Hand-over note after the customer visit

The customer runs small unmanned underwater vehicles for survey and salvage. They want an electric subsea manipulator arm with five functions: slew, shoulder, elbow, endless wrist and jaw. It comes on a stand for display and crew training. They and their partners take 30 a year.

**Work**
- Lift 25 kg in air at full reach, with the load at least 900 mm from the slew axis.
- Slew 100 degrees, shoulder 80, elbow 120, each swept in 30 s or less.
- Turn valves with 20 N m at the wrist.
- Open the jaw 130 mm and grip with 600 N at the fingertips.
- Cut fouled fibre rope up to 20 mm thick.
- If supply or data link fails, neither drop the load nor let go of it.

**Conditions**
- Sea water to 6,000 m, IP68.
- Arm 27 kg in air, stand 6.5 kg.
- Folded on its stand, no more than 900 mm high.
- Crews work on deck with hand tools. They must be able to take the arm off without opening a sealed space.

**What it must fit**
- Some vehicles hold an arm by four M8 studs: three in a row 115, 215 and 327 mm behind the slew axis, the fourth 79 mm across from the last.
- Others use six M8 screws from the side, in two rows 46 mm apart at 70 mm pitch, the first 87 mm behind the slew axis.
- The vehicle's electronics pod gives 24 V and 240 W. It drives five three-phase brushless motors with Hall sensors, eight leads each, through two 8-way and two 16-way plugs.
- The vehicle carries a 0.5 litre oil compensator at 0.4 bar over the sea, which the arm may use.

We have our own machining, sheet metal, welding and assembly. Outside firms cast, mould, forge, heat-treat and coat for us, and supply drives, seals, hoses and connectors.

**Design reasoning**

**A 25 kg load a metre out**

The shoulder sets the scale. I place it 115 mm out from the slew axis, the elbow 443 mm further on, and the fingertips 518 mm along the forearm. With the elbow fully open and the arm raised until load and shoulder are level, a load gripped on the wrist axis, 480 mm along the forearm, hangs 1,039 mm from the slew axis and 924 mm from the shoulder. It asks 245 N x 0.924 m = 226 N m there. I estimate that the arm's own weight brings this to 352 N m, and the elbow to 142 N m.

A gearmotor on the shoulder axis is the obvious layout. A 42 mm planetary head gives about 10 N m. For 35 times that torque, with diameter growing as the cube root, it would be some 137 mm across and, in proportion, 157 mm long without its motor, and the upper arm has 93.6 mm between its plates. So slew, shoulder and elbow get electric rams: a small gearhead turns a ball screw, and the screw works on a lever. At full reach the shoulder's lever is 69 mm, so 352 N m becomes 5.1 kN. The elbow's is 24.5 mm, which makes 5.8 kN.

All three screws are 12 mm in diameter with 8 mm lead.
- **Shoulder:** 52 W at 4,000 rpm is 0.124 N m. Through 116:1 at 72%, less 0.2 N m of drag, and a 90% screw, that gives 7.2 kN.
- **Elbow:** 67 W through 91:1 gives 7.3 kN.
- **Slew:** 38 W through 56:1 and a 36:44 spur pair gives 3.1 kN. This axis is upright and lifts nothing on a level vehicle. It has 155 N m at a 51 mm lever, and 71 N m where the lever falls to 23 mm.

At peak the elbow ram reaches 8.8 kN. Its hollow rod, 15.95 mm outside and 12.5 mm inside, has 77 mm2 and carries 114 MPa. The long rams' nuts are rated 20 kN static. Angular-contact pairs take the thrust, so the gearheads see no thrust.

**Folding flat**

Standing straight up, the arm would be far over 900 mm. The forearm therefore folds down beside the upper arm. If its 120 mm deep box were centred on the elbow axis, half of it would have to enter the space where the rams lie. An offset bracket puts the box's near face 38 mm outside the elbow axis, beyond the 22 mm bosses of the arm plates. The highest point is then the top pin's boss, at most 818 mm over the floor.

The upper arm is two windowed 20 mm aluminium plates joined by cross pins and braces, with both long rams between them. The knuckle is two hinge blocks between two 12 mm cheeks. It turns on a 20 mm pin in bushes about 76 mm apart. Load and arm together put roughly 400 N m on them, or 5.2 kN each, which is 26 MPa on 20 x 10 mm.

**An endless wrist with a jaw beyond it**

A jaw motor in the claw would need eight leads across a joint that never stops turning. Its 80 mm of motor and gearhead would also move the load out and add 20 N m at the elbow. I keep it in the forearm. A 16 x 2 mm ball screw pushes a 16 mm rod through the hollow wrist spindle, and a thrust swivel lets the rod turn with the claw. The wrist motor lies beside the jaw's tube, 42.75 mm between axes, so two 42 mm bodies fit a 90 mm room. Its 140 W through 91:1 and a 24:33 pair give 26 N m after losses.

Through a 24:1 gearhead the jaw rod would have 4 kN. Half of that on each 27 mm crank makes 54 N m, or 450 N at a tip 120 mm from the pivot, and with the jaw half open only 2,000 x 26.3 / 126.6 = 416 N. For 600 N with a tenth in hand the gearhead is therefore 24 x 660 / 416 = 38:1. It is no longer, gives 4 x 38 / 24 = 6.3 kN, and moves the jaw over a third slower. The motor's peak would make that 8.9 kN, so its driver is set to stop at 6.3 kN when closing and at 5.6 kN when opening.

Opening is the cutting stroke: the right finger carries two blades that shear the rope against fixed hooks. That gives 5.6 kN x 27 / 43.5 = 3.5 kN at the rope.

**Nothing may drop**

Ball screws run backwards. The elbow's 5.8 kN turns its screw with 5.8 kN x 8 mm x 0.9 / 2 pi = 6.6 N m. A trapezoidal screw would hold, but at about 30% efficiency it needs three times the motor. An electric brake needs leads, and the elbow's 8-way plug is full. So shoulder, elbow and jaw each get a bought wrap-spring no-back between gearhead and screw. The load locks it and only the motor frees it. The rams' units hold 14 N m; the jaw's holds 2.8 N m against 1.8.

**600 bar outside**

A dry shoulder barrel, 62 mm outside and 50 mm inside, would see 2 x 60 x 31² / (31² - 25²) = 343 MPa at 6,000 m, above the yield of 6061-T6. I fill every housing with oil from the vehicle's compensator, so the walls and seals see only 0.4 bar. The three rods displace about 20 ml each. Depth and cold shrink the oil, under 3 litres, by about 8%, or 240 ml at most: 300 ml in all, within half a litre.

Four 13 mm oil-filled hoses serve slew, shoulder, elbow and forearm. Their leads run uncut from each motor to an oil-filled manifold on the stand's foot, which carries the pod's four sockets. All but the slew's arch over the mount and pass down through the knuckle, and slide there as the arm moves.

**Making 30 a year**

Dies and patterns would serve only a few dozen pieces, so housings and links are milled or turned from 6061-T6 and anodised. Pins, rods and spindle are 316, the pins and rods from cold-drawn bar. Glands, nut carriers and jaw links are phosphor bronze. The four spur gears are hobbed and case-hardened. Stand plates, finger plates and blades are laser-cut. Motors, gearheads, screws, bearings, brakes, seals and hose fittings are bought. Bushes between aluminium and stainless in the sea are composite, which parts the two metals.

Each ram is built on its own. The slew's then goes into the mount, the shoulder's into the knuckle and the elbow's onto the forearm. Knuckle and forearm slide onto the pins of one arm plate, and the other plate closes them. The upper mount plate and the slew pin follow. Last, the leads are plugged onto the sockets and the manifold's lid is shut. The manifold's flange has four screws of its own, so arm, hoses and manifold leave the vehicle as one sealed unit. With the power off, the elbow's ram is freed by propping the forearm and taking out the rod's pin. The shoulder's rod sits on a cross pin, so one arm plate has to come off first. For anyone caught under the arm or in the jaw, each arm needs a battery-fed hand controller that plugs onto the manifold's sockets and backs the motors off; it isn't in the model yet.

**Against the brief**

- 25 kg at full reach: met by calculation, 5.1 of 7.2 kN and 5.8 of 7.3 kN. Within about 4 degrees of fully folded, with the upper arm low, the elbow needs more than its rated force, though less than its peak.
- Reach: met, 1,039 mm to the load for 900.
- Travel: met, 120, 90 and 135 degrees for 100, 80 and 120. Sweeps take about 13, 21 and 17 s of the 30.
- Wrist: met, 26 N m for 20, endless.
- Jaw opening: met, 160 mm between the lips for 130.
- Grip: 600 N not shown yet. It is least with the jaw half open, 3,150 x 26.3 / 126.6 = 654 N at the tips, and 709 N with the jaw shut, but friction in pins and seals can take the 54 N to spare. Measure it, and raise the driver's stop if need be.
- Rope: 20 mm passes the hooks' mouth, which is about 22 mm wide with the jaw shut; cutting is to be tested. A stalled cut bends the jaw's 7 mm link pins with up to 2,800 x 8.2 / 33 = 700 MPa, too much for cold-drawn 316. They need a stronger steel or a larger diameter before that test.
- Holding: missed on slew and wrist, met by calculation for shoulder, elbow and jaw. Slew and wrist have no brake, so a load gripped off centre can turn the wrist until it hangs, and on a tilted deck the arm can swing into the crew. Both need a no-back too; its torque and room have to be worked out. If only the data link fails, the pod's drivers must stop the motors; ask the customer whether they do.
- 6,000 m and IP68: to be tested.
- Supply: 24 V met, and 240 W met once a limit is set. The motors' ratings add up to 335 W, more than the pod gives, so its drivers must be set to share 10 A x 24 V = 240 W. Any motor has its full power alone, the largest 9 A x 24 V = 216 W at its peak; all at once run slower.
- Mass: missed. I estimate 37.0 kg with stand and manifold, against 33.5. The stand has 6.1 kg of it, so the arm is 3.9 kg over its 27. Can the customer's vehicles carry that? If not, arm plates and housings must be thinned and recalculated; whether that saves enough is open.
- Folded height: met, 818 mm of 900.
- Both mountings: met, studs at 115, 215 and 327 mm and 79 mm across, side screws at 46 x 70 mm from 87. Plugs: met, two 8-way and two 16-way. Compensator: met, 0.3 of 0.5 litre.
- Removal without opening a sealed space: met, by outside screws, plugs and a self-sealing oil coupling.

Two corrosion risks stay open. The composite bushes also cut the links off from the vehicle's anodes, so the arm relies on its anodising and a rinse after each dive; the links need anodes or bonding straps. The blades are hardened 420, which keeps an edge but resists sea water less well than 316; the customer must say how often they may be changed.

The model that follows has no brakes on slew and wrist yet, and its plates and housings are not thinned. Four things hold up its release:
1. Make slew and wrist hold without power.
2. Design the hand controller and try it on every locked motor.
3. Settle the weight and the drivers' settings with the customer.
4. Strengthen the link pins and protect the links.

design.py (build123d, millimetres) builds the pieces and their assembly, and ends with product, the parts list, where each made piece names the folder of its shop programs. Its other words: bodies: what moves as one, the first standing still; joins: how the copies of a body hold; joints: a tree, each at 0 in the pose drawn; loops: pins that close a linkage; couples: gears, screws, belts and cables; cables: drawn only; order: each copy with the way it comes from, and how far; show: about six seconds of the product at work; stands: false if it is held, hung or bolted down; mounted: what a wall, door or bench holds; yearly: how many are made in a year; spec: the ratings, loads, sizes and flows of such a product; drives: what moves each axis; tools: tool points with their payload; tolerances: datums, sizes and fits that matter, by piece. Part 1 of 4:

FILE: design.py
"""Five-function electric subsea manipulator arm on its display stand: slew, shoulder, elbow, endless wrist and jaw."""

from functools import cache
from math import acos, atan2, cos, degrees, hypot, pi, radians, sin, sqrt, tan

from build123d import *


# ---------------------------------------------------------------- axes and pose
AXIS_HEIGHT = 260  # shoulder axis over the floor
SHOULDER_OUT = 115
ARM_ANGLE, FOREARM_LEAN, FINGER_ANGLE = 86, 4.3, 11
SLEW_RANGE, SHOULDER_RANGE, ELBOW_RANGE, FINGER_SWING = (-120, 0), (-86, 4), (-2, 133), 39

# ---------------------------------------------------------------- fits, threads and seals
RUN, PILOT = 0.05, 0.04  # taken off a running shaft and off a locating spigot
PITCH = {2.5: 0.45, 3: 0.5, 4: 0.7, 5: 0.8, 6: 1, 8: 1.25, 10: 1.5}
CLEAR = {3: 3.4, 4: 4.5, 5: 5.5, 6: 6.6, 8: 9, 10: 11}
SUNK_HEAD = {3: 6.72, 4: 8.96, 5: 11.2, 10: 20}  # ISO 10642; M10 to DIN 7991
FINE = 1  # pitch of all large threads and of the connector ports
PORT, HOSE_BORE = 10, 7  # the leads and the oil pass through each hose fitting
CORD, GROOVE_WIDTH, GROOVE_DEPTH = 1.5, 2.15, 1.15  # O-rings
PLAY, END_PLAY = 0.1, 0.3  # at each thrust face in the claw, and at each of the arm's pivots
# Bushes are drawn as bought. Pressed in, a bore closes by the bush's grip, so it is bought that much larger: bronze then runs with 0.05 of play, composite with 0.07, or 0.055 when soaked.
BUSH_GRIP = (0.03, 0.04)  # bronze bushes are so much over their seats, under and from 18 across
COMPOSITE_GRIP, COMPOSITE_SWELL = 0.08, 0.02  # composite bushes are so much over their seats; room for their swelling in water
KEY_GRIP, SEAL_GRIP = 0.02, 0.2  # taken off a key's seat (P9), and what a shaft seal is over its seat
BLEED = 6  # taper plugs
LEAD_IN, SEAL_RAMP = 0.5, 30  # chamfer on milled seats and spigots; angle of the ramps that lead a seal over a rod's flats
KEYWAY_CORNER = 0.5  # in hardened gears

# ---------------------------------------------------------------- stand
STAND_SHEET, FOOT_SHEET = 10, 8
STAND_OUTLINE = [(-69, 155), (-32, 155), (-32, 98), (43, 98), (43, 155), (142, 155), (142, 224), (95, 224), (95, 350), (-69, 350)]
LEG, LEG_WALL, LEG_CORNER, LEG_LEAN, LEG_TOP = 50, 4, 6, 14, (108, 190)
FOOT, FOOT_AT, FOOT_BOLTS = (160, 200), (155, 232), (124, 164)
MANIFOLD, MANIFOLD_AT, MANIFOLD_LID = (44, 108, 37), (165, 276), 6  # oil-filled junction box of the four hoses
MANIFOLD_ROOM, MANIFOLD_FLOOR, MANIFOLD_SEAL, LID_BOLTS, LID_THREAD = (24, 84, 6), 7, (29, 89, 8.5), (33, 97), 12
MANIFOLD_FLANGE, MANIFOLD_BOLTS = (70, 6), (58, 94)  # the shut box is screwed to the stand or to the vehicle by its flange
HOSE_PITCH, SOCKET, SOCKET_PITCH, SOCKET_Z = 22, 14, 40, 19

# ---------------------------------------------------------------- slew mount
MOUNT_HEIGHT, MOUNT_PLATE, NOSE, MOUNT_CHAMFER = 110, 10, 32, 1
MOUNT_GAP = MOUNT_HEIGHT - 2 * MOUNT_PLATE
MOUNT_EDGE = [(38, 33, 8), (38, 74, 5.5), (57, 76, 4), (87, 178, 8), (87, 267, 8), (72, 335, 8), (-NOSE, 335, 8)]  # clear of the truss's low boss at both stops
MOUNT_WINDOWS = [[(-11.5, 236), (72, 236), (53, 308), (-11.5, 308)], [(-11.5, 135), (52, 135), (70, 195), (-11.5, 195)]]
STUD_ROW, STUD_HOLE, MOUNT_SPACER = -14.5, 8.4, 16
STUDS = [(STUD_ROW, 115), (STUD_ROW, 215), (STUD_ROW, 327), (STUD_ROW + 79, 327)]
SLEW_PIVOT, PIVOT_SPIGOT = (STUD_ROW + 49, 321), 8
BLOCK_SCREWS = [(-24.5, 65 + 60 * k) for k in range(4)]
MOUNT_DOWEL, MOUNT_DOWELS = 8, [(-20, 78), (-20, 230)]  # carry the arm's moment from the plates into the side block
SIDE_FIXINGS = [(87 + 70 * k, z) for k in range(3) for z in (-23, 23)]  # the vehicle's six M8
SIDE_BLOCK = [(-32, 55), (-15, 55), (-8, 62), (-8, 134), (-17, 134, 5.5), (-17, 194, 5.5), (-8, 194), (-8, 234), (-17, 234, 5.5), (-17, 255), (-32, 255)]
MAIN_PIN, PIN_HEAD, PIN_HEAD_SCREWS, PIN_WASHER = 20, (52, 3), [(-20, 0), (20, 0)], (30, 4)
SLEW_PIN_LENGTH, SLEW_PIN_THREAD = MOUNT_HEIGHT + 0.4, 19
KEY_SOCKET = (3, 5)  # depths of the hexagon in a pin's end and of its drilling
MAIN_BUSH, PIVOT_BUSH = (20, 23, 10, 30, 1.5), (12, 14, 11, 20, 1)  # bore, outside, length, flange, its thickness
TRUNNION_BUSH, ROD_BUSH, ELBOW_ROD_BUSH = (16, 18, 11, 22, 1), (10, 12, 8, 16, 1.5), (12, 14, 8, 20, 1)
EYE_BUSH, CLAW_BUSH, SPINDLE_BUSH, PINION_BUSH = (24, 27, 15), (10, 12, 10), (16, 18, 8), (8, 10, 12)

# ---------------------------------------------------------------- knuckle
HINGE_BLOCK, HINGE_Z, HINGE_WAIST = 66, (17, 42), 40
CHEEK, CHEEK_SCREW_X = 12, 23
CHEEK_SCREW_Z = sum(HINGE_Z) / 2
CHEEK_OUT = HINGE_BLOCK / 2 + CHEEK
CHEEK_DOWEL, CHEEK_DOWEL_X, CHEEK_DOWEL_IN = (6, 14), 9, 6  # blind dowels that line up the four bores of the knuckle; their length in the cheek
TRUNNION, TRUNNION_SPIGOT, DRIVER_SLOT = (79.5, 62), 12, 2
TRUNNION_SEAT, TRUNNION_THREAD, TRUNNION_SPACER = 8.5, 11, 3
SPARE_THREAD, SPARE_THREAD_MOUTH = (48, 0), 10.5  # M8, open, in the near cheek
SLEW_EYE, CLEVIS_HEEL = (25, 53.5), 64  # the heel clears the truss at full reach
CLEVIS_SCREWS, CLEVIS_DOWEL, CLEVIS_DOWEL_AT = [(47, -10), (47, 10)], (6, 16), (58, 0)  # screws and dowel lie evenly about the rod's line
FORK, FORK_SLOT = 40, 16.6  # both rod forks
ROD_PINS = {"slew": (ROD_BUSH[0] - RUN, 13), "elbow": (ELBOW_ROD_BUSH[0] - RUN, 15)}  # shank and head; a pin is tight in the rod's eye and turns in the fork's two bushes
ROD_PIN_HEAD, ROD_PIN_THREAD, ROD_PIN_GRIP = 5.5, (8, 12), 0.02

# ---------------------------------------------------------------- upper arm: u along it from the shoulder, v across
TRUSS, TRUSS_BOSS, TRUSS_EDGE = 20, 22, 1
TRUSS_IN = CHEEK_OUT + MAIN_BUSH[4] + END_PLAY
ELBOW_AT, TOP_PIN_AT, LOW_PIN_AT = (441, -40), (531, 74), (-48, -52)
LOWER_CHORD_END, CHORD, RIB_ANGLE = (419, -27.5), 10, 52
WINDOWS = [(29, 113), (121.5, 205.5), (228, 312), (320, 404), (412, 491)]  # where their sides cross v = 0
WINDOW_BEVEL, WINDOW_CORNER, NUT_SEAT = 6, 3.5, 11
BRACES, BRACE, BRACE_THREAD = [(219, 3), (204, -16)], 10, 13
MAIN_SPIGOT, ANCHOR_SPIGOT = 14, 11
MAIN_RECESS, ANCHOR_RECESS, BRACE_RECESS = 24, 21, 11.5
CROSS_PINS = {"Main pin": (MAIN_PIN, 2 * TRUSS_IN, MAIN_SPIGOT, TRUSS - NUT_SEAT - 1, 2 * (TRUSS_IN + TRUSS), 10),  # body and its length, spigot and its length, length in all, thread
              "Anchor pin": (MAIN_PIN, 2 * TRUSS_IN, ANCHOR_SPIGOT, TRUSS - NUT_SEAT - 1, 2 * (TRUSS_IN + TRUSS - 1), 8),
              "Top pin": (EYE_BUSH[0], 2 * TRUSS_IN, ANCHOR_SPIGOT, TRUSS - NUT_SEAT - 1, 2 * (TRUSS_IN + TRUSS - 1), 8),
              "Pivot stud": (PIVOT_BUSH[0], MOUNT_GAP, PIVOT_SPIGOT, MOUNT_PLATE - 2, MOUNT_HEIGHT + 24, 8)}

# ---------------------------------------------------------------- screw actuators: z along the screw from the foot of its tube
TUBE_FOOT = {"shoulder": 218, "elbow": 164, "slew": 62}  # from the rear pivot
TUBE, TUBE_LENGTH, TUBE_BAND, BAND_LENGTH = 48, 232, 54, 28
SLEW_TUBE, SLEW_TUBE_LENGTH, SLEW_TUBE_CIRCLE = 55, 186, 47.5
FLANGE, TUBE_FLANGE, FLANGE_CIRCLE = 75, 6, 65
TUBE_BORE, SEAT, BARREL_SEAT, KEY_WIDTH, KEYWAY, KEYWAY_TO = 34, 40, 45, 5, 5.1, 19.3
HOUSING_Z, HOUSING_FLANGE, BEARINGS_Z, NUT_STOP = (-19, 11), 5, (-11, 7), 18  # the nut stops on the housing's lip, of that bore
SET_IN, HOUSING_REAR = 30, -14  # shoulder and elbow have their screws' bearings so far up the tube
SCREW_BEARING, RETAINER, RETAINER_THREAD, RETAINER_CIRCLE, SPANNER_HOLE = (10, 30, 9), 7.5, 33, 28.5, (2, 3)  # 7200 B
SCREW, SCREW_TIP, SLEW_SCREW_TIP, LEAD = 12, 160, 145, 8
NUT, NUT_THREAD, NUT_NOSE, NUT_LENGTH = 26, 20, 9, {"shoulder": 44, "elbow": 44, "slew": 25, "jaw": 26}
CARRIER, ROD_THREAD, ROD_THREAD_LENGTH, ROD_LOCK_NUT = 21, 18, 11, (24, 4)
ROD, ROD_FLATS, ROD_TIP = 16, 13, 10
EYES = {"shoulder": (38, 18, EYE_BUSH[2], EYE_BUSH[1]), "elbow": (24, 16, 14, ROD_PINS["elbow"][0] - ROD_PIN_GRIP)}  # ball, neck, width and bore of the screwed-on eyes
EYE_STUD, EYE_RELIEF = (12, 16), (10.6, 3, 0.7)  # the relief's diameter, length and radius
ROD_BORE, ROD_HOLLOW, EYE_THREAD = 12.5, 93, 19
RODS, STOP_COLLAR = {"shoulder": 146, "elbow": 167, "slew": 148}, (20, 4.5, 7)  # carrier to eye; both stops of each rod lie 0.4 to 0.7 past its range
GLAND, GLAND_THREAD, GLAND_THREAD_LENGTH, GLAND_CIRCLE, GLAND_HOLE, GLAND_BLEED = 22, 42, 10, 31, (3, 4), (15.2, 0)
GLAND_SEAT, GLAND_PLAY, GLAND_SEAL_Z, THREAD_RELIEF = 45, 0.1, 16.5, 2  # the seat is left anodised, which takes 0.04 of the play
ROD_SEAL, ROD_SEAL_Z, WIPER, WIPER_Z = (22, 4.15), 3, (20, 3.15), 17.5
GEARHEAD_Z, WEB, RAM_SHAFT, SCREW_HEXAGON = -28, 6, (12, 4), (8, 15)  # shoulder and elbow
JAW_GEARHEAD_Z, SHAFT, SHAFT_KEY, SCREW_SHOULDER = -44, 9, 3, -18  # jaw and slew
SCREW_KEY, SCREW_KEY_FLOOR, SCREW_KEY_Z = (SHAFT_KEY, SHAFT_KEY, 10), 2.6, {"brake": -24, "gear": -34}
GEARHEAD_PILOT, GEARHEAD_CIRCLE, WRIST_GEARHEAD_CIRCLE = 22, 30, 35
# no-back brakes between gearhead and screw: drum and its length, flange and its thickness, hubs and their length
BRAKES = {"ram": (32, 31, 44, 3, 20, 35), "jaw": (24, 18, 35.5, 2, 16, 21)}
BRAKE_WALL, BRAKE_SPIGOT, RAM_BRAKE_CIRCLE, RAM_BRAKE_NOTCH, RAM_BRAKE_KEYED = 2, 2, 38.5, 8, 21.5
WEB_COUNTERBORE = (6, 3.2)  # sinks the gearhead's screws under the brake's flange
BARRELS = {"shoulder": (62, 50, 56, 20, -38, -44), "elbow": (50, 43, 45, 34, -23, -36)}  # outside, bore, cap thread, seam from the pivot, ends of flange and cone
CAP_ENDS, CAP_SPIGOT = {"shoulder": (-12, 13, 2), "elbow": (-18, 16.5, 4)}, 18  # end face, end of the flats, chamfer
CAP_FLAT = {"shoulder": HINGE_BLOCK / 2 - TRUNNION_BUSH[4] - END_PLAY - TRUNNION_SPACER, "elbow": 21}
CAP_PORT = {"shoulder": (29, 9), "elbow": (-23.5, 21.5)}
CAP_ROOMS = {"shoulder": [(49, 16)], "elbow": [(41, 31), (34, 15)]}  # diameters and their floors
WIRE_WAY_AT, WIRE_WAY = (14.8, 0), (8, 10)
# gearhead diameter and length, motor diameter and length, ratio
MOTORS = {"shoulder": (42, 48, 48, 75, 116), "elbow": (42, 48, 40, 56, 91), "slew": (36, 42, 36, 70, 56), "jaw": (36, 36, 36, 44, 38), "wrist": (42, 56, 42, 100, 91)}
HALL_BOARD, HALL_FLAT, HALL_HOLE, HALL_POSTS, POST, MAGNET = (32, 1.6), -12, 2.7, [(0, -12), (0, 12)], 7, 14

# ---------------------------------------------------------------- slew gear case: x toward the motor, z as for the actuators
SLEW_MODULE, SLEW_TEETH, SLEW_GEAR_Z = 1.25, (44, 36), (-40, -28)
SLEW_CENTRES = SLEW_MODULE * sum(SLEW_TEETH) / 2
CASE_X, CASE_HEIGHT, CASE_Z, CASE_LUG = (-37, 79), 79, (-55, -16, 0, 20), 11
CASE_ROOM, CASE_FLOOR, CASE_SPIGOT = [(0, 0, 30), (SLEW_CENTRES, 0, 24.5)], -44, 6
CASE_BOLTS = [(x, y) for x in (-28, 70) for y in (-30.5, 30.5)]
CASE_BLEED, BONDED_SEAL = (SLEW_CENTRES, 0), (4.1, 7, 1)
CAN, CAN_BORE, CAN_Z, CAN_FLANGE, CAN_PORT = 42, 37, (-10, 149, 167), (44.5, 3), (16.5, 158)
CAN_END = (18, 6, 3)  # bore of the port's room, shoulder and end wall

# ---------------------------------------------------------------- forearm: z from the elbow toward the claw, x outward
BOX_OUT, WRIST_OUT = 98, 120
WRIST_X = WRIST_OUT - BOX_OUT
BOX, BOX_CHAMFER, WAIST, WAIST_CHAMFER = (120, 80), 10, (110, 74), 15
COVER_Z, HOUSING_SPAN, WAIST_SPAN, BLOCK_Z = 56, (64, 288), (93, 257), (294, 353)
ROOM, SPIGOT = (90, 58, 20), 4
HOUSING_SEAL, BLOCK_SEAL = (95, 63, 22.5), (107, 64, 28)
DOME, DOME_Z, DOME_ROOM, DOME_WALL, DOME_PORT_Z = (90, 50, 5), 30, (82, 34, 12), 6, 41.5
DOME_MOTOR_ROOM = 38  # round the jaw's motor
ELBOW_HUB, ELBOW_EYE, ELBOW_LUG, BRACKET_WEB, BRACKET_NECK = 21, (9.5, 53), 11, 20, 25
FORK_FLOOR, FORK_EDGE, NECK_BLEND = 23, 1, 7.2
COVER_SCREWS = [(sx * x, sy * y) for x, y in ((53, 23), (43, 33)) for sx in (-1, 1) for sy in (-1, 1)]
BLOCK_BOLTS, BLOCK_BOLT_Z = [(sx * 51, sy * 31) for sx in (-1, 1) for sy in (-1, 1)], 323
BLOCK_SLOPE = [(-BOX[0] / 2, 322), (-20, BLOCK_Z[1])]
BLOCK_DOWEL, BLOCK_DOWELS = 4, [(-4, -25), (-4, 25)]
ACCESSORY_IN, ACCESSORY_PITCH, ACCESSORY_MOUTH = 18, (72, 24), 7  # tapped holes for camera and lamp brackets
WRIST_MODULE, WRIST_TEETH, WRIST_GEAR_Z, WRIST_SHAFT, PINION_HUB = 1.5, (33, 24), (302, 316), (12, 4), (20, 8)
WRIST_MOTOR_X = WRIST_X - WRIST_MODULE * sum(WRIST_TEETH) / 2
MOTOR_FACE = HOUSING_SPAN[1] - SPIGOT
WRIST_BEARING, WRIST_BEARING_Z, WRIST_SEAL = (25, 47, 12), (317, 333), (35, 50, 7)  # 7005, back to back
WRIST_SEAT = WRIST_BEARING[1] - 0.01  # a light press fit, against a shoulder
SPINDLE_Z, SPINDLE_KEY, SPINDLE_CIRCLE, SPINDLE_SEAL_Z = (295, 359), (5, 5, 14), 26, 340
SEAL_RING, SEAL_RING_CIRCLE = (64, 37, 2), 57
JAW_TUBE, JAW_TUBE_Z, JAW_TUBE_CIRCLE, JAW_MOUNT = 42, (-46, 108), 36, 37
JAW_SCREW, JAW_SCREW_TIP, JAW_LEAD, JAW_NUT, JAW_NUT_THREAD, JAW_NUT_CLOSED = 16, 59, 2, 28, 26, 12
JAW_CARRIER, SWIVEL_WEB, SWIVEL_HEAD, SWIVEL_THREAD, THRUST_BEARING = 47, 10, (23, 4), 14, (10, 24, 4)
PUSH_ROD, PUSH_ROD_THREAD, CROSSHEAD_POCKET, CROSSHEAD_RECESS = 16, 17, 4, (14, 3)  # the rod is stiff enough for one finger's cut
FOREARM_OIL_WAY, JAW_TUBE_VENT_Z, PLATE_VENT = 5, 16, (WRIST_X, 24.5)  # behind the jaw's carrier and into the gear room
GUIDE_PIN, GUIDE_PIN_SEAT, JAW_MOUNT_ANGLES = 6, 5.98, (90, 270)
JAW_STOP = 4.3  # height of the spigot that centres the jaw's tube; the opening carrier stops on it, before the guide pin meets the end of its slot

# ---------------------------------------------------------------- claw; fingers from their pivot, x inward, z to the tip, when closed
CLAW_BASE, CLAW_Z, CLAW_PILOT, CLAW_SCREWS = (102, 82), (357, 366, 375), (38, 1.5), [(sx * 44, sy * 36) for sx in (-1, 1) for sy in (-1, 1)]
PIVOT_X, PIVOT_Z, PIVOT_PIN, LUG, LUG_WIDTH, CLAW_WALL_Z = 40.5, 398, 10, 10.5, 50, 388
TONGUE, CRANK, LINK, LINK_PIN, LINK_END, LINK_THICK = 24, 27, 16, 7, 6.5, 4  # in a cut, one finger's links and pins take the rod's whole force
FINGER_CORE, FINGER_PLATE, FINGER_THREAD, SHEAR_GAP = 40, 5, 13, 0.1
BLADE = (LUG_WIDTH - FINGER_CORE) / 2 - SHEAR_GAP
FINGER_SPACER = 12
FINGER_SCREWS = [(1.5, 21), (26.5, 21), (26.5, 82)]
TIP_SCREW, FAR_CUTTER_SCREW = (28.3, 96), (22, 381.5)  # second screws on the far side, which keep the tip and the cutter from turning
FINGER_TIP = [(34.5, 101, 14), (40.4, 112.5, 1), (40.4, 120, 1), (27.5, 113.5, 16)]
FINGER_EDGE = [(-7.5, 13.7, 1), (32.5, 13.7, 1), (35.5, 16, 1), *FINGER_TIP, (6.9, 56), (-4, 28)]
GRIP_NOTCH, ROPE_NOTCH, BLADE_RELIEF = (37, 29, 6.5), (-2, 43.5, 12), 0.8
BLADE_BEVEL, BLADE_HOLLOW = (4.7, 35), (14, 17, 0.2)  # the bevel lies on the inner face; the outer is flat at the edge and hollowed behind it
CUTTER_EDGE = [(-28, CLAW_Z[2], 2), (74, CLAW_Z[2], 2), (74, 470, 4.5), (64, 470, 4.5), (57, 451), (38, 440), (38, 411, 3.5), (2, 411, 1), (-28, 390, 2)]
CUTTER_HOOK, CUTTER_BAND, CUTTER_THICK = (48, 444, 12), (388, 410), (4, 5.9)
CUTTER_SCREWS = [(-22, 381.5), (69, 383.5), (69, 420.5)]
CABLE, WIRES = 13, 1.5


# ================================================================ sketch helpers
def corner_points(before, at, after, radius):
    """Start, middle and end of the arc that rounds a corner."""
    a, b = (Vector(before) - Vector(at)).normalized(), (Vector(after) - Vector(at)).normalized()
    half = acos(a.dot(b)) / 2
    return [Vector(at) + a * radius / tan(half), Vector(at) + (a + b).normalized() * radius * (1 / sin(half) - 1), Vector(at) + b * radius / tan(half)]


def chain(corners, plane):
    """A face through corners that are one point, two (a chamfer) or three (an arc)."""
    with BuildSketch(plane) as sketch:
        with BuildLine():
            for corner, following in zip(corners, corners[1:] + corners[:1]):
                if len(corner) > 1:
                    (Line if len(corner) == 2 else ThreePointArc)(*corner)
                if (following[0] - corner[-1]).length > 1e-6:
                    Line(corner[-1], following[0])
        make_face()
    return sketch.sketch


def triples(points):
    return zip(points[-1:] + points[:-1], points, points[1:] + points[:1])


def outline(points, plane=Plane.XY, radius=0):
    """A polygon; a third number rounds that corner."""
    radii = [p[2] if len(p) > 2 else radius for p in points]
    return chain([corner_points(a[:2], p[:2], b[:2], r) if r else [Vector(p[:2])] for (a, p, b), r in zip(triples(points), radii)], plane)


def section(*points):
    """Half section of a turned piece from (diameter, z); a third number chamfers that corner."""
    corners = []
    for a, p, b in triples([(Vector(p[0] / 2, p[1]), p[2] if len(p) > 2 else 0) for p in points]):
        corners.append([p[0] + (q[0] - p[0]).normalized() * p[1] for q in (a, b)] if p[1] else [p[0]])
    return chain(corners, Plane.XZ)


def tangent(a, b):
    """Direction of the outward normal on the outer tangent from circle a to circle b."""
    return atan2(b[1] - a[1], b[0] - a[0]) - acos((a[2] - b[2]) / hypot(b[0] - a[0], b[1] - a[1]))


def on_circle(circle, angle):
    return Vector(circle[0] + circle[2] * cos(angle), circle[1] + circle[2] * sin(angle))


def wrap(circles, plane=Plane.XY):
    """The outline that a belt takes round circles (x, y, radius), anticlockwise; a negative radius lies outside it."""
    corners = []
    for a, c, b in triples(circles):
        start, end = tangent(a, c), tangent(c, b)
        turn = (end - start) % (2 * pi) - (2 * pi if c[2] < 0 else 0)
        corners.append([on_circle(c, start + turn * k / 2) for k in range(3 if c[2] else 1)])
    return chain(corners, plane)


def rounded_box(width, height, radius, z=0, grow=0):
    with BuildSketch(Plane.XY.offset(z)) as sketch:
        RectangleRounded(width + 2 * grow, height + 2 * grow, radius + grow)
    return sketch.sketch


def octagon(size, corner, z=0):
    with BuildSketch(Plane.XY.offset(z)) as sketch:
        Rectangle(*size)
        chamfer(sketch.vertices(), corner)
    return sketch.sketch


def polar(diameter, count, start=0):
    return [(diameter / 2 * cos(radians(start + 360 * k / count)), diameter / 2 * sin(radians(start + 360 * k / count))) for k in range(count)]


def facing(origin, normal):
    """A place on a face, its z out of the metal."""
    return Location(Plane(origin=origin, z_dir=normal))


def on_top(points, z, way=1):
    return [facing((x, y, z), (0, 0, way)) for x, y in points]


def on_side(points, y, way=None):
    return [facing((x, y, z), (0, way or (1 if y > 0 else -1), 0)) for x, z in points]


def radially(angles, radius, z):
    return [facing((radius * cos(radians(a)), radius * sin(radians(a)), z), (cos(radians(a)), sin(radians(a)), 0)) for a in angles]


def side(y):
    """The x-z plane at y; its normal is -y."""
    return Plane.XZ.offset(-y)


def gear_outline(module, teeth):
    """Involute teeth, 20 degrees, a tooth on +x."""
    pitch = module * teeth / 2
    base, tip, root = pitch * cos(radians(20)), pitch + module, pitch - 1.25 * module
    involute = lambda r: sqrt(max(r * r / base**2 - 1, 0)) - acos(min(base / r, 1))
    half = lambda r: (pi * module / 2 - backlash(module)) / (2 * pitch) + involute(pitch) - involute(r)
    radii = [root + (tip - root) * k / 5 for k in range(6)]
    rise, fall = ([on_circle((0, 0, r), way * half(r)) for r in radii] for way in (-1, 1))
    with BuildLine() as tooth:
        Spline(*rise)
        ThreePointArc(rise[-1], (tip, 0), fall[-1])
        Spline(*fall[::-1])
        ThreePointArc(fall[0], on_circle((0, 0, root), pi / teeth), on_circle((0, 0, root), 2 * pi / teeth - half(root)))
    with BuildSketch() as sketch:
        make_face([edge.rotate(Axis.Z, 360 * k / teeth) for k in range(teeth) for edge in tooth.edges()])
    return sketch.sketch


def backlash(module):
    return 0.05 * module


# ================================================================ features
class Revolved(BasePartObject):
    """A feature turned about its z from (diameter, z) points."""

    def __init__(self, *points, mode=Mode.SUBTRACT):
        super().__init__(Solid.revolve(section(*points).face(), 360, Axis.Z), mode=mode)


def drill_point(diameter):
    return diameter / 2 / tan(radians(59))


def Bore(diameter, depth):
    Revolved((0, 0), (diameter, 0), (diameter, -depth), (0, -depth))


def Drilled(diameter, depth):
    Revolved((0, 0), (diameter, 0), (diameter, -depth), (0, -depth - drill_point(diameter)))


def Tapped(size, depth, pitch=None):
    """A blind thread, drilled two pitches deeper."""
    pitch = pitch or PITCH[size]
    core, drilled = tap_drill(size, pitch), depth + 2 * pitch
    Revolved((0, 0), (size, 0), (size, -depth), (core, -depth), (core, -drilled), (0, -drilled - drill_point(core)))


def Countersunk(size, depth):
    head, hole = SUNK_HEAD[size], CLEAR[size]
    Revolved((0, 0), (head, 0), (hole, (hole - head) / 2), (hole, -depth), (0, -depth))


def Mouth(diameter):
    """The 90 degree countersink of a tapped hole."""
    Revolved((0, 0), (diameter, 0), (0, -diameter / 2))


def Dowelled(diameter, depth):
    """A reamed blind hole, drilled 1.5 deeper."""
    core = round(diameter - 0.2, 1)
    Revolved((0, 0), (diameter, 0), (diameter, -depth), (core, -depth), (core, -depth - 1.5), (0, -depth - 1.5 - drill_point(core)))


def tap_drill(size, pitch):
    return round(size - pitch + 0.001, 1 if size > 3 else 2)


def seal_groove(diameter, middle, way=1, play=PILOT):
    """Section points of an O-ring groove in a spigot that seals in a bore of that diameter."""
    a, b, root = middle - way * GROOVE_WIDTH / 2, middle + way * GROOVE_WIDTH / 2, diameter - 2 * GROOVE_DEPTH
    return [(diameter - play, a), (root, a), (root, b), (diameter - play, b)]


def mouth_of(diameter, z, way=1):
    """Section points of the lead-in of a bore that opens toward way, from the face inward."""
    return [(diameter + 2 * LEAD_IN, z), (diameter, z - way * LEAD_IN)]


def keyway(bore, width):
    """How far a DIN 6885 keyway reaches from the axis."""
    return bore / 2 + {3: 1.4, 4: 1.8, 5: 2.3}[width]


def hexagon(across_flats, z):
    with BuildSketch(Plane.XY.offset(z)) as sketch:
        RegularPolygon(across_flats / 2, 6, major_radius=False)
    return sketch.sketch


def slab(x, y, z, mode=Mode.ADD):
    """A block between pairs of coordinates."""
    with Locations((sum(x) / 2, sum(y) / 2, sum(z) / 2)):
        Box(abs(x[1] - x[0]), abs(y[1] - y[0]), abs(z[1] - z[0]), mode=mode)


def key_socket(across_flats, z, way):
    """A hexagon that is broached into a drilled hole in an end face that looks toward way."""
    with Locations(facing((0, 0, z), (0, 0, way))):
        Drilled(across_flats, KEY_SOCKET[1])
    extrude(hexagon(across_flats, z), -way * KEY_SOCKET[0], mode=Mode.SUBTRACT)


def rod_flats(start, end):
    """Two flats across y on the end of a rod, with a ramp behind them that leads its seal on."""
    rise = (ROD_THREAD - ROD_FLATS) / 2
    for way in (1, -1):
        floor, top = way * ROD_FLATS / 2, way * (ROD_FLATS / 2 + rise)
        extrude(outline([(floor, start), (top, start - rise / tan(radians(SEAL_RAMP))), (top, end), (floor, end)], Plane.YZ), ROD, both=True, mode=Mode.SUBTRACT)


def both(size):
    return (-size / 2, size / 2)


def sleeve(outside, bore, length, edge=0.3):
    with BuildPart() as part:
        revolve(section((bore, 0, edge), (outside, 0, edge), (outside, length, edge), (bore, length, edge)), Axis.Z)
    return part.part


def pillar(diameter, length, size, depth):
    """A bar that is tapped at both ends."""
    with BuildPart() as part:
        revolve(section((0, -length / 2), (diameter, -length / 2, 0.3), (diameter, length / 2, 0.3), (0, length / 2)), Axis.Z)
        for way in (1, -1):
            with Locations(facing((0, 0, way * length / 2), (0, 0, way))):
                Tapped(size, depth)
    return part.part


# ================================================================ stand
STAND_TOP = AXIS_HEIGHT - MOUNT_HEIGHT / 2
LEG_RISE = STAND_TOP - STAND_SHEET - FOOT_SHEET
LEG_LENGTH = LEG_RISE / cos(radians(LEG_LEAN))
STAND_HOLES = [(*p, CLEAR[8]) for p in STUDS] + [(*SLEW_PIVOT, 22), (*LEG_TOP, 8)]  # studs, the pivot stud's nut, the leg's vent
FOOT_HOLES = [(x, y, CLEAR[10]) for x in both(FOOT_BOLTS[0]) for y in both(FOOT_BOLTS[1])]
LID_SCREWS, MANIFOLD_SCREWS = ([(x, y) for x in both(across) for y in both(along)] for across, along in (LID_BOLTS, MANIFOLD_BOLTS))
FOOT_THREADS = [(MANIFOLD_AT[0] - FOOT_AT[0] + x, MANIFOLD_AT[1] - FOOT_AT[1] + y) for x, y in MANIFOLD_SCREWS]
HOSES = [(0, HOSE_PITCH * (k - 1.5)) for k in range(4)]
SOCKETS = [facing((way * MANIFOLD[0] / 2, y, SOCKET_Z), (way, 0, 0)) for y in both(SOCKET_PITCH) for way in (-1, 1)]
OIL_INLET = facing((0, MANIFOLD[1] / 2, SOCKET_Z), (0, 1, 0))


def make_stand_plate():
    with BuildPart() as part:
        extrude(outline(STAND_OUTLINE, radius=5), STAND_SHEET)
        for x, y, diameter in STAND_HOLES:
            with Locations((x, y)):
                Hole(diameter / 2)
    return part.part


def make_stand_foot():
    with BuildPart() as part:
        extrude(rounded_box(*FOOT, 15), FOOT_SHEET)
        for x, y, diameter in FOOT_HOLES:
            with Locations((x, y)):
                Hole(diameter / 2)
        with Locations(*FOOT_THREADS):
            Hole(5 / 2)
    return part.part


def make_stand_leg():
    """Square tube along z, both ends mitred."""
    mitre = LEG / 2 * tan(radians(LEG_LEAN))
    with BuildPart() as part:
        extrude(rounded_box(LEG, LEG, LEG_CORNER, -LEG), LEG_LENGTH + 2 * LEG)
        extrude(rounded_box(LEG, LEG, LEG_CORNER, -LEG, -LEG_WALL), LEG_LENGTH + 2 * LEG, mode=Mode.SUBTRACT)
        ends = [(-LEG, 2 * mitre), (LEG, -2 * mitre), (LEG, LEG_LENGTH - 2 * mitre), (-LEG, LEG_LENGTH + 2 * mitre)]
        extrude(outline(ends, Plane.XZ), LEG, both=True, mode=Mode.INTERSECT)
    return part.part


def make_manifold():
    """The vehicle's compensator feeds all four hoses through it, and their leads end on the sockets in its walls"""
    width, length, height = MANIFOLD
    with BuildPart() as part:
        extrude(rounded_box(width, length, 3), height)
        extrude(rounded_box(MANIFOLD_FLANGE[0], length, 3), MANIFOLD_FLANGE[1])
        extrude(rounded_box(*MANIFOLD_ROOM, MANIFOLD_FLOOR), height, mode=Mode.SUBTRACT)
        add(face_groove(MANIFOLD_SEAL, height, 1), mode=Mode.SUBTRACT)
        with Locations(*on_top(LID_SCREWS, height)):
            Tapped(5, LID_THREAD)
        with Locations(*MANIFOLD_SCREWS):
            Hole(CLEAR[5] / 2)
        with Locations(*SOCKETS):
            Bore(SOCKET, width / 2)
        with Locations(OIL_INLET):
            Bore(PORT, length / 2)
    return part.part


def make_manifold_lid():
    with BuildPart() as part:
        extrude(rounded_box(*MANIFOLD[:2], 3), MANIFOLD_LID)
        for points, diameter in ((LID_SCREWS, CLEAR[5]), (HOSES, PORT)):
            with Locations(*points):
                Hole(diameter / 2)
    return part.part


# ================================================================ slew mount
def mount_plate(way):
    """way = 1: the upper plate, outer face up; -1: the lower. The inner face lies at z = 0."""
    nose_side = on_circle((0, 0, NOSE), tangent((0, 0, NOSE), (*MOUNT_EDGE[0][:2], 0)))
    outer = way * MOUNT_PLATE
    with BuildPart() as part:
        extrude(outline([(-NOSE, 0), (nose_side.X, nose_side.Y), *MOUNT_EDGE]), outer, dir=(0, 0, 1))
        with Locations((0, 0, outer / 2)):
            Cylinder(NOSE, MOUNT_PLATE)
        chamfer(part.faces().sort_by(Axis.Z)[-(way > 0)].edges(), MOUNT_CHAMFER)
        for window in MOUNT_WINDOWS:
            extrude(outline(window, radius=8), outer, dir=(0, 0, 1), mode=Mode.SUBTRACT)
        for points, diameter in ((STUDS, STUD_HOLE), ([SLEW_PIVOT], PIVOT_SPIGOT), (MOUNT_DOWELS, MOUNT_DOWEL), ([(0, 0)], MAIN_PIN), (PIN_HEAD_SCREWS, 4)):
            with Locations(*on_top(points, outer, way)):
                Bore(diameter, MOUNT_PLATE)
        with Locations(*on_top(BLOCK_SCREWS, outer, way)):
            Countersunk(5, MOUNT_PLATE)
    return part.part


def make_upper_mount_plate():
    return mount_plate(1)


def make_lower_mount_plate():
    return mount_plate(-1)


def make_side_block():
    with BuildPart() as part:
        extrude(outline(SIDE_BLOCK), MOUNT_GAP / 2, both=True)
        with Locations(*STUDS[:2]):
            Hole(STUD_HOLE / 2)
        for way in (1, -1):
            with Locations(*on_top(BLOCK_SCREWS, way * MOUNT_GAP / 2, way)):
                Tapped(5, 12)
            with Locations(*on_top(MOUNT_DOWELS, way * MOUNT_GAP / 2, way)):
                Dowelled(MOUNT_DOWEL, MOUNT_PLATE + 0.5)
        with Locations(*[facing((-NOSE, y, z), (-1, 0, 0)) for y, z in SIDE_FIXINGS]):
            Bore(8, NOSE)
    return part.part


@cache
def make_mount_spacer():
    return sleeve(MOUNT_SPACER, STUD_HOLE, MOUNT_GAP)


def make_slew_pin():
    """Its head lies on z = 0."""
    (head, thick), length = PIN_HEAD, SLEW_PIN_LENGTH
    with BuildPart() as part:
        revolve(section((0, thick), (head, thick, 0.5), (head, 0), (MAIN_PIN - RUN, 0), (MAIN_PIN - RUN, -length, 1), (0, -length)), Axis.Z)
        with Locations(*on_top(PIN_HEAD_SCREWS, thick)):
            Countersunk(4, thick)
        with Locations(facing((0, 0, -length), (0, 0, -1))):
            Tapped(8, SLEW_PIN_THREAD)
    return part.part


def make_pin_washer():
    return sleeve(PIN_WASHER[0], STUD_HOLE, PIN_WASHER[1])


def pin_ends(name):
    """Where the spigot and the thread end."""
    _, span, _, spigot_length, length, _ = CROSS_PINS[name]
    return span / 2 + spigot_length, length / 2


def cross_pin(name):
    """A pin between two plates, with a spigot and a thread at each end."""
    (body, span, spigot, *_, thread), (neck, end) = CROSS_PINS[name], pin_ends(name)
    shoulder, root = span / 2, thread - 1.6 * PITCH[thread]
    half = [(body - RUN, shoulder, 0.5), (spigot - PILOT, shoulder), (spigot - PILOT, neck, 0.4), (root, neck), (root, neck + 2), (thread, neck + 2, 0.5), (thread, end, 0.8), (0, end)]
    with BuildPart() as part:
        revolve(section(*[(p[0], -p[1], *p[2:]) for p in half[::-1]], *half), Axis.Z)
        for way in (1, -1):
            key_socket(thread / 2, way * end, way)
    return part.part


def make_pivot_stud():
    return cross_pin("Pivot stud")


PIVOT_SPACER = (MOUNT_GAP - CASE_HEIGHT) / 2 - PIVOT_BUSH[4] - END_PLAY


@cache
def make_pivot_spacer():
    return sleeve(20, PIVOT_BUSH[0] + 0.2, PIVOT_SPACER)


# ================================================================ knuckle
HINGE_FACE = MOUNT_GAP / 2 - MAIN_BUSH[4] - END_PLAY
CHEEK_DOWEL_HOLE = CHEEK_DOWEL[0] + 0.03  # a slip fit


@cache
def make_hinge_block():
    with BuildPart() as part:
        slab(both(HINGE_BLOCK), both(HINGE_BLOCK), HINGE_Z)
        revolve(section((0, PLAY), (HINGE_WAIST, PLAY), (HINGE_WAIST, HINGE_FACE), (0, HINGE_FACE)), Axis.Z)
        Hole(MAIN_BUSH[1] / 2)
        for y in both(HINGE_BLOCK):
            with Locations(*on_side([(x, CHEEK_SCREW_Z) for x in both(2 * CHEEK_SCREW_X)], y)):
                Tapped(10, 21)
            with Locations(*on_side([(x, CHEEK_SCREW_Z) for x in both(2 * CHEEK_DOWEL_X)], y)):
                Dowelled(CHEEK_DOWEL[0], CHEEK_DOWEL[1] - CHEEK_DOWEL_IN)
    return part.part


CHEEK_SCREWS, CHEEK_DOWELS = ([(x, z) for x in both(2 * out) for z in both(2 * CHEEK_SCREW_Z)] for out in (CHEEK_SCREW_X, CHEEK_DOWEL_X))
SUNK_SCREWS, BUTTON_SCREWS = CHEEK_SCREWS[:2], CHEEK_SCREWS[2:]  # on the near cheek


def cheek(way):
    """x as in the arm, y up; the inner face lies at z = 0, the outer toward way."""
    end, (notch, ear), low = -HINGE_BLOCK / 2, HINGE_Z, -TRUSS_BOSS
    outer = way * CHEEK
    with BuildPart() as part:
        extrude(wrap([(end, -ear, 0), (40, -ear, 0), (46, low - 6, -6), (SHOULDER_OUT, 0, TRUSS_BOSS), (*TRUNNION, 20), (44, ear + 10, -10), (end, ear, 0),
                      (end, notch, 0), (17.5, 0, -notch), (end, -notch, 0)]), outer, dir=(0, 0, 1))
        with Locations(*on_top(SUNK_SCREWS if way > 0 else CHEEK_SCREWS, outer, way)):
            Countersunk(10, CHEEK)
        for points, diameter in (([(SHOULDER_OUT, 0)], MAIN_BUSH[1]), ([SPARE_THREAD] if way > 0 else CLEVIS_SCREWS, 8), (BUTTON_SCREWS, CLEAR[10])):
            with Locations(*on_top(points, outer, way)):
                Bore(diameter, CHEEK)
        with Locations(*on_top([TRUNNION], 0, -way)):
            Bore(TRUNNION_SPIGOT, CHEEK if way > 0 else TRUNNION_SEAT)
        with Locations(*on_top(CHEEK_DOWELS, 0, -way)):
            Dowelled(CHEEK_DOWEL_HOLE, CHEEK_DOWEL_IN + 0.5)
        if way > 0:
            with Locations(*on_top([SPARE_THREAD], outer, way)):
                Mouth(SPARE_THREAD_MOUTH)
        else:
            with Locations(*on_top([TRUNNION], outer, way)):
                Countersunk(5, CHEEK)
            with Locations(*on_top([CLEVIS_DOWEL_AT], outer, way)):
                Dowelled(CLEVIS_DOWEL[0], CLEVIS_DOWEL[1] / 2)
    return part.part


def make_near_cheek():
    return cheek(1)


def make_far_cheek():
    return cheek(-1)


CLEVIS_FACE, CLEVIS_SEAT, CLEVIS_THROAT = 2 * SLEW_EYE[1] - CHEEK_OUT, CHEEK_OUT + 9, SLEW_EYE[0] + 13


def make_clevis():
    """Takes the slew rod on the far cheek. The rod's 4.3 kN pry 4.9 kN into each screw, a third of its preload, and the seat stays shut; along the cheek the dowel bears them"""
    x, y = SLEW_EYE
    ear = y - CHEEK_OUT
    with BuildPart() as part:
        extrude(outline([(x - ear, CHEEK_OUT, ear), (CLEVIS_HEEL, CHEEK_OUT), (CLEVIS_HEEL, CLEVIS_FACE, 3), (x - ear, CLEVIS_FACE, ear)]), FORK / 2, both=True)
        slab((0, CLEVIS_THROAT), (CHEEK_OUT, CLEVIS_FACE), both(FORK_SLOT), Mode.SUBTRACT)
        with Locations(SLEW_EYE):
            Hole(ROD_BUSH[1] / 2)
        with Locations(*on_side(CLEVIS_SCREWS, CLEVIS_FACE)):
            Bore(CLEAR[8], 2 * ear)
            Bore(14, CLEVIS_FACE - CLEVIS_SEAT)
        with Locations(*on_side([CLEVIS_DOWEL_AT], CHEEK_OUT, -1)):
            Dowelled(CLEVIS_DOWEL[0], CLEVIS_DOWEL[1] / 2 + 0.5)
    return part.part


TRUNNION_SPAN, TRUNNION_FOOT = HINGE_BLOCK - END_PLAY, END_PLAY - TRUNNION_SEAT


def make_trunnion_pin():
    """Its body lies between the cheeks; a screw draws its shoulder against the far one, whose inner face is z = 0."""
    top, body, spigot = HINGE_BLOCK + CHEEK, TRUNNION_BUSH[0] - RUN, TRUNNION_SPIGOT - PILOT
    with BuildPart() as part:
        revolve(section((0, TRUNNION_FOOT), (spigot, TRUNNION_FOOT, 0.8), (spigot, 0), (body, 0, 0.5), (body, TRUNNION_SPAN, 0.5), (spigot, TRUNNION_SPAN), (spigot, top, 0.5), (0, top)), Axis.Z)
        with Locations(facing((0, 0, TRUNNION_FOOT), (0, 0, -1))):
            Tapped(5, TRUNNION_THREAD)
        slab(both(20), both(DRIVER_SLOT), (top - DRIVER_SLOT, top), Mode.SUBTRACT)
    return part.part


@cache
def make_trunnion_spacer():
    return sleeve(TRUNNION_BUSH[3], TRUNNION_BUSH[0] + 0.2, TRUNNION_SPACER)


ROD_PIN_SPAN = FORK + 2 * (END_PLAY + PLAY)


def rod_pin(name):
    """Its head lies on z = 0; the nut seats on its shoulder, clear of the fork."""
    (shank, head), height, (thread, length), shoulder = ROD_PINS[name], ROD_PIN_HEAD, ROD_PIN_THREAD, -ROD_PIN_SPAN
    root = thread - 1.6 * PITCH[thread]
    with BuildPart() as part:
        revolve(section((0, height), (head, height, 0.6), (head, 0), (shank, 0), (shank, shoulder, 0.3), (root, shoulder), (root, shoulder - 2), (thread, shoulder - 2, 0.5),
                        (thread, shoulder - length, 0.8), (0, shoulder - length)), Axis.Z)
        key_socket(thread / 2, height, 1)
    return part.part


def make_rod_pin():
    return rod_pin("slew")


def make_elbow_rod_pin():
    """At the ram's stall, 8.8 kN, it bends at 220 MPa at most, and the eye's 148 mm2 carry 60 MPa."""
    return rod_pin("elbow")


# ================================================================ upper arm
def window_outline(start, end):
    """A window at the foot of its bevel; the last one keeps clear of the elbow and top bosses."""
    top = tangent((*TOP_PIN_AT, TRUSS_BOSS), (0, 0, TRUSS_BOSS))
    low = tangent((*LOW_PIN_AT, TRUSS_BOSS), (*LOWER_CHORD_END, 0))
    bevel, rib = WINDOW_BEVEL + WINDOW_CORNER, radians(RIB_ANGLE - 90)
    inset = CHORD + bevel
    lines = [(low, LOW_PIN_AT[0] * cos(low) + LOW_PIN_AT[1] * sin(low) + TRUSS_BOSS - inset), (rib, end * cos(rib) - bevel),
             (top, TRUSS_BOSS - inset), (rib + pi, -start * cos(rib) - bevel)]
    cross = lambda a, p, b, q: ((p * sin(b) - q * sin(a)) / sin(b - a), (q * cos(a) - p * cos(b)) / sin(b - a))
    with BuildSketch() as sketch:
        Polygon(*[cross(*a, *b) for a, b, _ in triples(lines)], align=None)
        if end == WINDOWS[-1][1]:
            through_elbow = (low, ELBOW_AT[0] * cos(low) + ELBOW_AT[1] * sin(low))
            Polygon(*[cross(*a, *b) for a, b, _ in triples([through_elbow, lines[1], (low + pi, inset - lines[0][1]), (pi, -ELBOW_AT[0])])], align=None)
            with Locations(ELBOW_AT, TOP_PIN_AT):
                Circle(TRUSS_BOSS + inset, mode=Mode.SUBTRACT)
    return offset(sketch.faces().sort_by(SortBy.AREA)[-1], WINDOW_CORNER, mode=Mode.PRIVATE)


def truss_plate(way):
    """The inner face lies at z = 0, the outer toward way."""
    outer, (u, v) = way * TRUSS, LOWER_CHORD_END
    bosses = [(*p, TRUSS_BOSS) for p in (ELBOW_AT, TOP_PIN_AT, (0, 0), LOW_PIN_AT)]
    with BuildPart() as part:
        extrude(wrap([(u - 9, v - 9, -8), *bosses]), outer, dir=(0, 0, 1))
        chamfer(part.faces().sort_by(Axis.Z)[-(way > 0)].edges(), TRUSS_EDGE)
        for window in WINDOWS:
            extrude(window_outline(*window), outer, dir=(0, 0, 1), mode=Mode.SUBTRACT)
        chamfer([edge for wire in part.faces().sort_by(Axis.Z)[-(way > 0)].inner_wires() for edge in wire.edges()], WINDOW_BEVEL)
        for points, hole, recess, depth in (([(0, 0), ELBOW_AT], MAIN_SPIGOT, MAIN_RECESS, NUT_SEAT), ([TOP_PIN_AT, LOW_PIN_AT], ANCHOR_SPIGOT, ANCHOR_RECESS, NUT_SEAT), (BRACES, CLEAR[6], BRACE_RECESS, 6)):
            with Locations(*on_top(points, outer, way)):
                Bore(hole, TRUSS)
                Bore(recess, depth)
    return part.part

def make_near_truss_plate():
    return truss_plate(1)


def make_far_truss_plate():
    return truss_plate(-1)


@cache
def make_main_pin():
    return cross_pin("Main pin")


def make_anchor_pin():
    return cross_pin("Anchor pin")


def make_top_pin():
    return cross_pin("Top pin")


@cache
def make_brace():
    return pillar(BRACE, 2 * TRUSS_IN, 6, BRACE_THREAD)


SPACERS = {name: TRUSS_IN - END_PLAY - face for name, face in (("elbow", FORK / 2 + MAIN_BUSH[4]), ("top", EYE_BUSH[2] / 2), ("low", CAP_FLAT["elbow"] + MAIN_BUSH[4]))}


@cache
def make_elbow_spacer():
    return sleeve(28, MAIN_PIN + 0.2, SPACERS["elbow"])


@cache
def make_top_spacer():
    return sleeve(29, EYE_BUSH[0] + 0.2, SPACERS["top"])


@cache
def make_low_spacer():
    return sleeve(26, MAIN_PIN + 0.2, SPACERS["low"])


# ================================================================ screw actuators
FLANGE_SCREWS, GEARHEAD_SCREWS = polar(FLANGE_CIRCLE, 6), polar(GEARHEAD_CIRCLE, 4, 45)
SLEW_TUBE_SCREWS, RAM_BRAKE_SCREWS = polar(SLEW_TUBE_CIRCLE, 6, 30), polar(RAM_BRAKE_CIRCLE, 6)
HOUSING_SEALS = (-9, 5)


def tube_bores(length, set_in=0):
    """From, to and diameter of the housing's seat, the carrier's bore and the gland's seat."""
    housing = set_in + HOUSING_Z[1] + PLAY
    return [(0, housing, SEAT), (housing, length - GLAND, TUBE_BORE), (length - GLAND + GLAND_THREAD_LENGTH + 1, length, GLAND_SEAT)]


def screw_tube(outside, length, set_in=0):
    """A tube with a seat at each end, the keyway between them, and a thread behind the gland's seat."""
    (_, housing, _), (_, gland, _), (seat, *_) = tube_bores(length, set_in)
    relief = gland + THREAD_RELIEF
    mouth = [(GLAND_SEAT, length, 0.8), (GLAND_SEAT, seat), (GLAND_THREAD, seat), (GLAND_THREAD, relief), (GLAND_THREAD + 0.4, relief), (GLAND_THREAD + 0.4, gland)]
    with BuildPart() as part:
        revolve(section(*outside, *mouth, (TUBE_BORE, gland), (TUBE_BORE, housing), (SEAT, housing), (SEAT, 0, 0.8)), Axis.Z)
        slab((0, KEYWAY_TO), both(KEYWAY), (0, length), Mode.SUBTRACT)
    return part.part


@cache
def make_screw_tube():
    band, step = TUBE_LENGTH - BAND_LENGTH, (TUBE_BAND - TUBE) / 2
    with BuildPart() as part:
        add(screw_tube([(FLANGE, 0, 0.4), (FLANGE, TUBE_FLANGE, 0.5), (TUBE, TUBE_FLANGE), (TUBE, band - step), (TUBE_BAND, band), (TUBE_BAND, TUBE_LENGTH, 1.5)], TUBE_LENGTH, SET_IN))
        with Locations(*on_top(FLANGE_SCREWS, TUBE_FLANGE)):
            Bore(CLEAR[5], TUBE_FLANGE)
    return part.part


def make_slew_tube():
    with BuildPart() as part:
        add(screw_tube([(SLEW_TUBE, 0, 0.4), (SLEW_TUBE, SLEW_TUBE_LENGTH, 1)], SLEW_TUBE_LENGTH))
        with Locations(*on_top(SLEW_TUBE_SCREWS, 0, -1)):
            Tapped(4, 10)
    return part.part


def bearing_bore(set_in=0):
    """Section points from the lip that stops the nut, past the shoulder that locates the screw's bearings, back to the mouth of the retainer's thread."""
    mouth, lip, rear, front = (set_in + z for z in (*HOUSING_Z, *BEARINGS_Z))
    return [(NUT_STOP, lip), (NUT_STOP, front + 1), (24, front + 1), (24, front), (SCREW_BEARING[1], front), (SCREW_BEARING[1], rear + 0.5, 0.3), (RETAINER_THREAD + 0.4, rear + 0.5),
            (RETAINER_THREAD + 0.4, rear - 1.5), (RETAINER_THREAD, rear - 1.5), (RETAINER_THREAD, mouth)]


@cache
def make_bearing_housing():
    rear, mouth, front, seat, throat = HOUSING_REAR, SET_IN + HOUSING_Z[0], SET_IN + HOUSING_Z[1], BARREL_SEAT - PILOT, RETAINER_THREAD + 1
    with BuildPart() as part:
        revolve(section((seat, rear, 0.6), *seal_groove(BARREL_SEAT, HOUSING_SEALS[0]), (seat, -HOUSING_FLANGE), (FLANGE, -HOUSING_FLANGE, 0.4), (FLANGE, 0, 0.4), (SEAT - PILOT, 0),
                        *seal_groove(SEAT, HOUSING_SEALS[1]), (SEAT - PILOT, front, 0.6), *bearing_bore(SET_IN), (throat, mouth), (throat, rear, 0.5)), Axis.Z)
        with Locations(*FLANGE_SCREWS):
            Hole(CLEAR[5] / 2)
    return part.part


def make_bearing_sleeve():
    rear, front = HOUSING_Z
    with BuildPart() as part:
        revolve(section((SEAT - PILOT, rear, 0.6), *seal_groove(SEAT, HOUSING_SEALS[0]), *seal_groove(SEAT, HOUSING_SEALS[1]), (SEAT - PILOT, front, 0.6), *bearing_bore()), Axis.Z)
    return part.part


@cache
def make_bearing_retainer():
    """A pin spanner drives it from z = 0."""
    with BuildPart() as part:
        revolve(section((24, 0, 0.3), (RETAINER_THREAD, 0, 0.6), (RETAINER_THREAD, RETAINER, 0.6), (24, RETAINER, 0.3)), Axis.Z)
        with Locations(*on_top(polar(RETAINER_CIRCLE, 2), 0, -1)):
            Drilled(*SPANNER_HOLE)
    return part.part


CARRIER_KEY, CARRIER_KEY_FLOOR = 16, 14
OIL_WAY, OIL_WAYS = 3, polar(29.4, 2, 90)  # through the carrier
WEB_OIL_WAY, WEB_OIL_WAYS = (4, WEB + 0.5), polar(40.6, 2, 90)  # past the gearhead's rim


@cache
def make_nut_carrier():
    rod_end = CARRIER - ROD_THREAD_LENGTH
    with BuildPart() as part:
        revolve(section((NUT_THREAD, 0), (TUBE_BORE - 2 * RUN, 0, 0.8), (TUBE_BORE - 2 * RUN, CARRIER, 0.8), (ROD_THREAD, CARRIER), (ROD_THREAD, rod_end),
                        (NUT_THREAD + 0.4, rod_end), (NUT_THREAD + 0.4, rod_end - 2), (NUT_THREAD, rod_end - 2)), Axis.Z)
        with BuildSketch(Plane.YZ.offset(CARRIER_KEY_FLOOR)):
            with Locations((0, CARRIER / 2)):
                SlotOverall(CARRIER_KEY, KEY_WIDTH - KEY_GRIP, rotation=90)
        extrude(amount=KEY_WIDTH, mode=Mode.SUBTRACT)
        with Locations(*OIL_WAYS):
            Hole(OIL_WAY / 2)
    return part.part


def rod_thread_end(name):
    return STOP_COLLAR[1] - 1.5 if name == "shoulder" else ROD_LOCK_NUT[1] - 0.2


def rod_tip(name):
    return RODS[name] - EYES[name][1] if name in EYES else RODS[name] + ROD_TIP


def rod(name):
    """Hollow for the screw. It is turned in the carrier, whose face is z = 0, until its eye is parallel to the rear pivot, and locked there by a nut.
    That nut meets the gland at full stroke; on the shoulder, whose stroke is shorter, a collar does."""
    eye, d, thread_end, (collar, start, stop) = RODS[name], ROD - RUN, rod_thread_end(name), STOP_COLLAR
    end, edge = rod_tip(name), 0.5 if name in EYES else 2
    if name == "shoulder":
        neck = [(d, stop), (collar, stop, 0.3), (collar, start), (ROD_THREAD - 1.4, start), (ROD_THREAD - 1.4, thread_end), (ROD_THREAD, thread_end)]
    else:
        neck = [(d, thread_end), (ROD_THREAD, thread_end, 0.5)]
    with BuildPart() as part:
        revolve(section((0, end), (d, end, edge), *neck, (ROD_THREAD, -ROD_THREAD_LENGTH, 0.6), (ROD_BORE, -ROD_THREAD_LENGTH), (ROD_BORE, ROD_HOLLOW), (0, ROD_HOLLOW + drill_point(ROD_BORE))), Axis.Z)
        if name in EYES:
            with Locations((0, 0, end)):
                Tapped(EYE_STUD[0], EYE_THREAD, FINE)
        else:
            rod_flats(eye - ROD_TIP, end)
            with Locations(*on_side([(0, eye)], ROD / 2)):
                Bore(ROD_PINS[name][0] - ROD_PIN_GRIP, ROD)
    return part.part


def make_shoulder_rod():
    return rod("shoulder")


def make_elbow_rod():
    return rod("elbow")


def make_slew_rod():
    return rod("slew")


def rod_eye(name):
    """Tightened on the rod's end once the gland is on, and before the rod is set."""
    (ball, neck, width, bore), (thread, length), (root, relief, radius) = EYES[name], EYE_STUD, EYE_RELIEF
    with BuildPart() as part:
        Sphere(ball / 2)
        revolve(section((0, 0), (ROD - RUN, 0), (ROD - RUN, -neck), (0, -neck)), Axis.Z)
        slab(both(ball), both(ball), (-ball, -neck), Mode.SUBTRACT)
        revolve(section((0, -neck), (root, -neck), (root, -neck - relief), (thread, -neck - relief, 0.5), (thread, -neck - length, 0.6), (0, -neck - length)), Axis.Z)
        fillet(part.edges().filter_by(GeomType.CIRCLE).filter_by_position(Axis.Z, -neck - 0.01, -neck + 0.01).sort_by(SortBy.RADIUS)[0], radius)
        slab(both(2 * ball), both(width), both(4 * ball), Mode.INTERSECT)
        with Locations(*on_side([(0, 0)], ROD / 2)):
            Bore(bore, ROD)
    return part.part


def make_rod_eye():
    return rod_eye("shoulder")


def make_elbow_eye():
    return rod_eye("elbow")


@cache
def make_gland():
    """Its O-ring lies on the sea side of its thread: bronze meets bare aluminium only in the oil."""
    thread_end, root, land, step = GLAND_THREAD_LENGTH, GLAND_THREAD - 1.4, GLAND_SEAT - GLAND_PLAY, GLAND_THREAD_LENGTH + THREAD_RELIEF
    inner_groove = lambda size, z: [(ROD, z + size[1]), (size[0], z + size[1]), (size[0], z), (ROD, z)]
    with BuildPart() as part:
        revolve(section((ROD, 0, 0.5), (GLAND_THREAD, 0, 0.6), (GLAND_THREAD, thread_end, 0.5), (root, thread_end), (root, step), (land, step, 0.6),
                        *seal_groove(GLAND_SEAT, GLAND_SEAL_Z, play=GLAND_PLAY), (land, GLAND, 0.4), (ROD, GLAND, 0.4), *inner_groove(WIPER, WIPER_Z), *inner_groove(ROD_SEAL, ROD_SEAL_Z)), Axis.Z)
        with Locations(*on_top(polar(GLAND_CIRCLE, 2, 90), GLAND)):
            Drilled(*GLAND_HOLE)
        with Locations(*on_top([GLAND_BLEED], GLAND)):
            Tapped(BLEED, BLEED + 2)
            Bore(OIL_WAY, GLAND)
    return part.part


def cap_land(name):
    return BARRELS[name][2] + 1.5
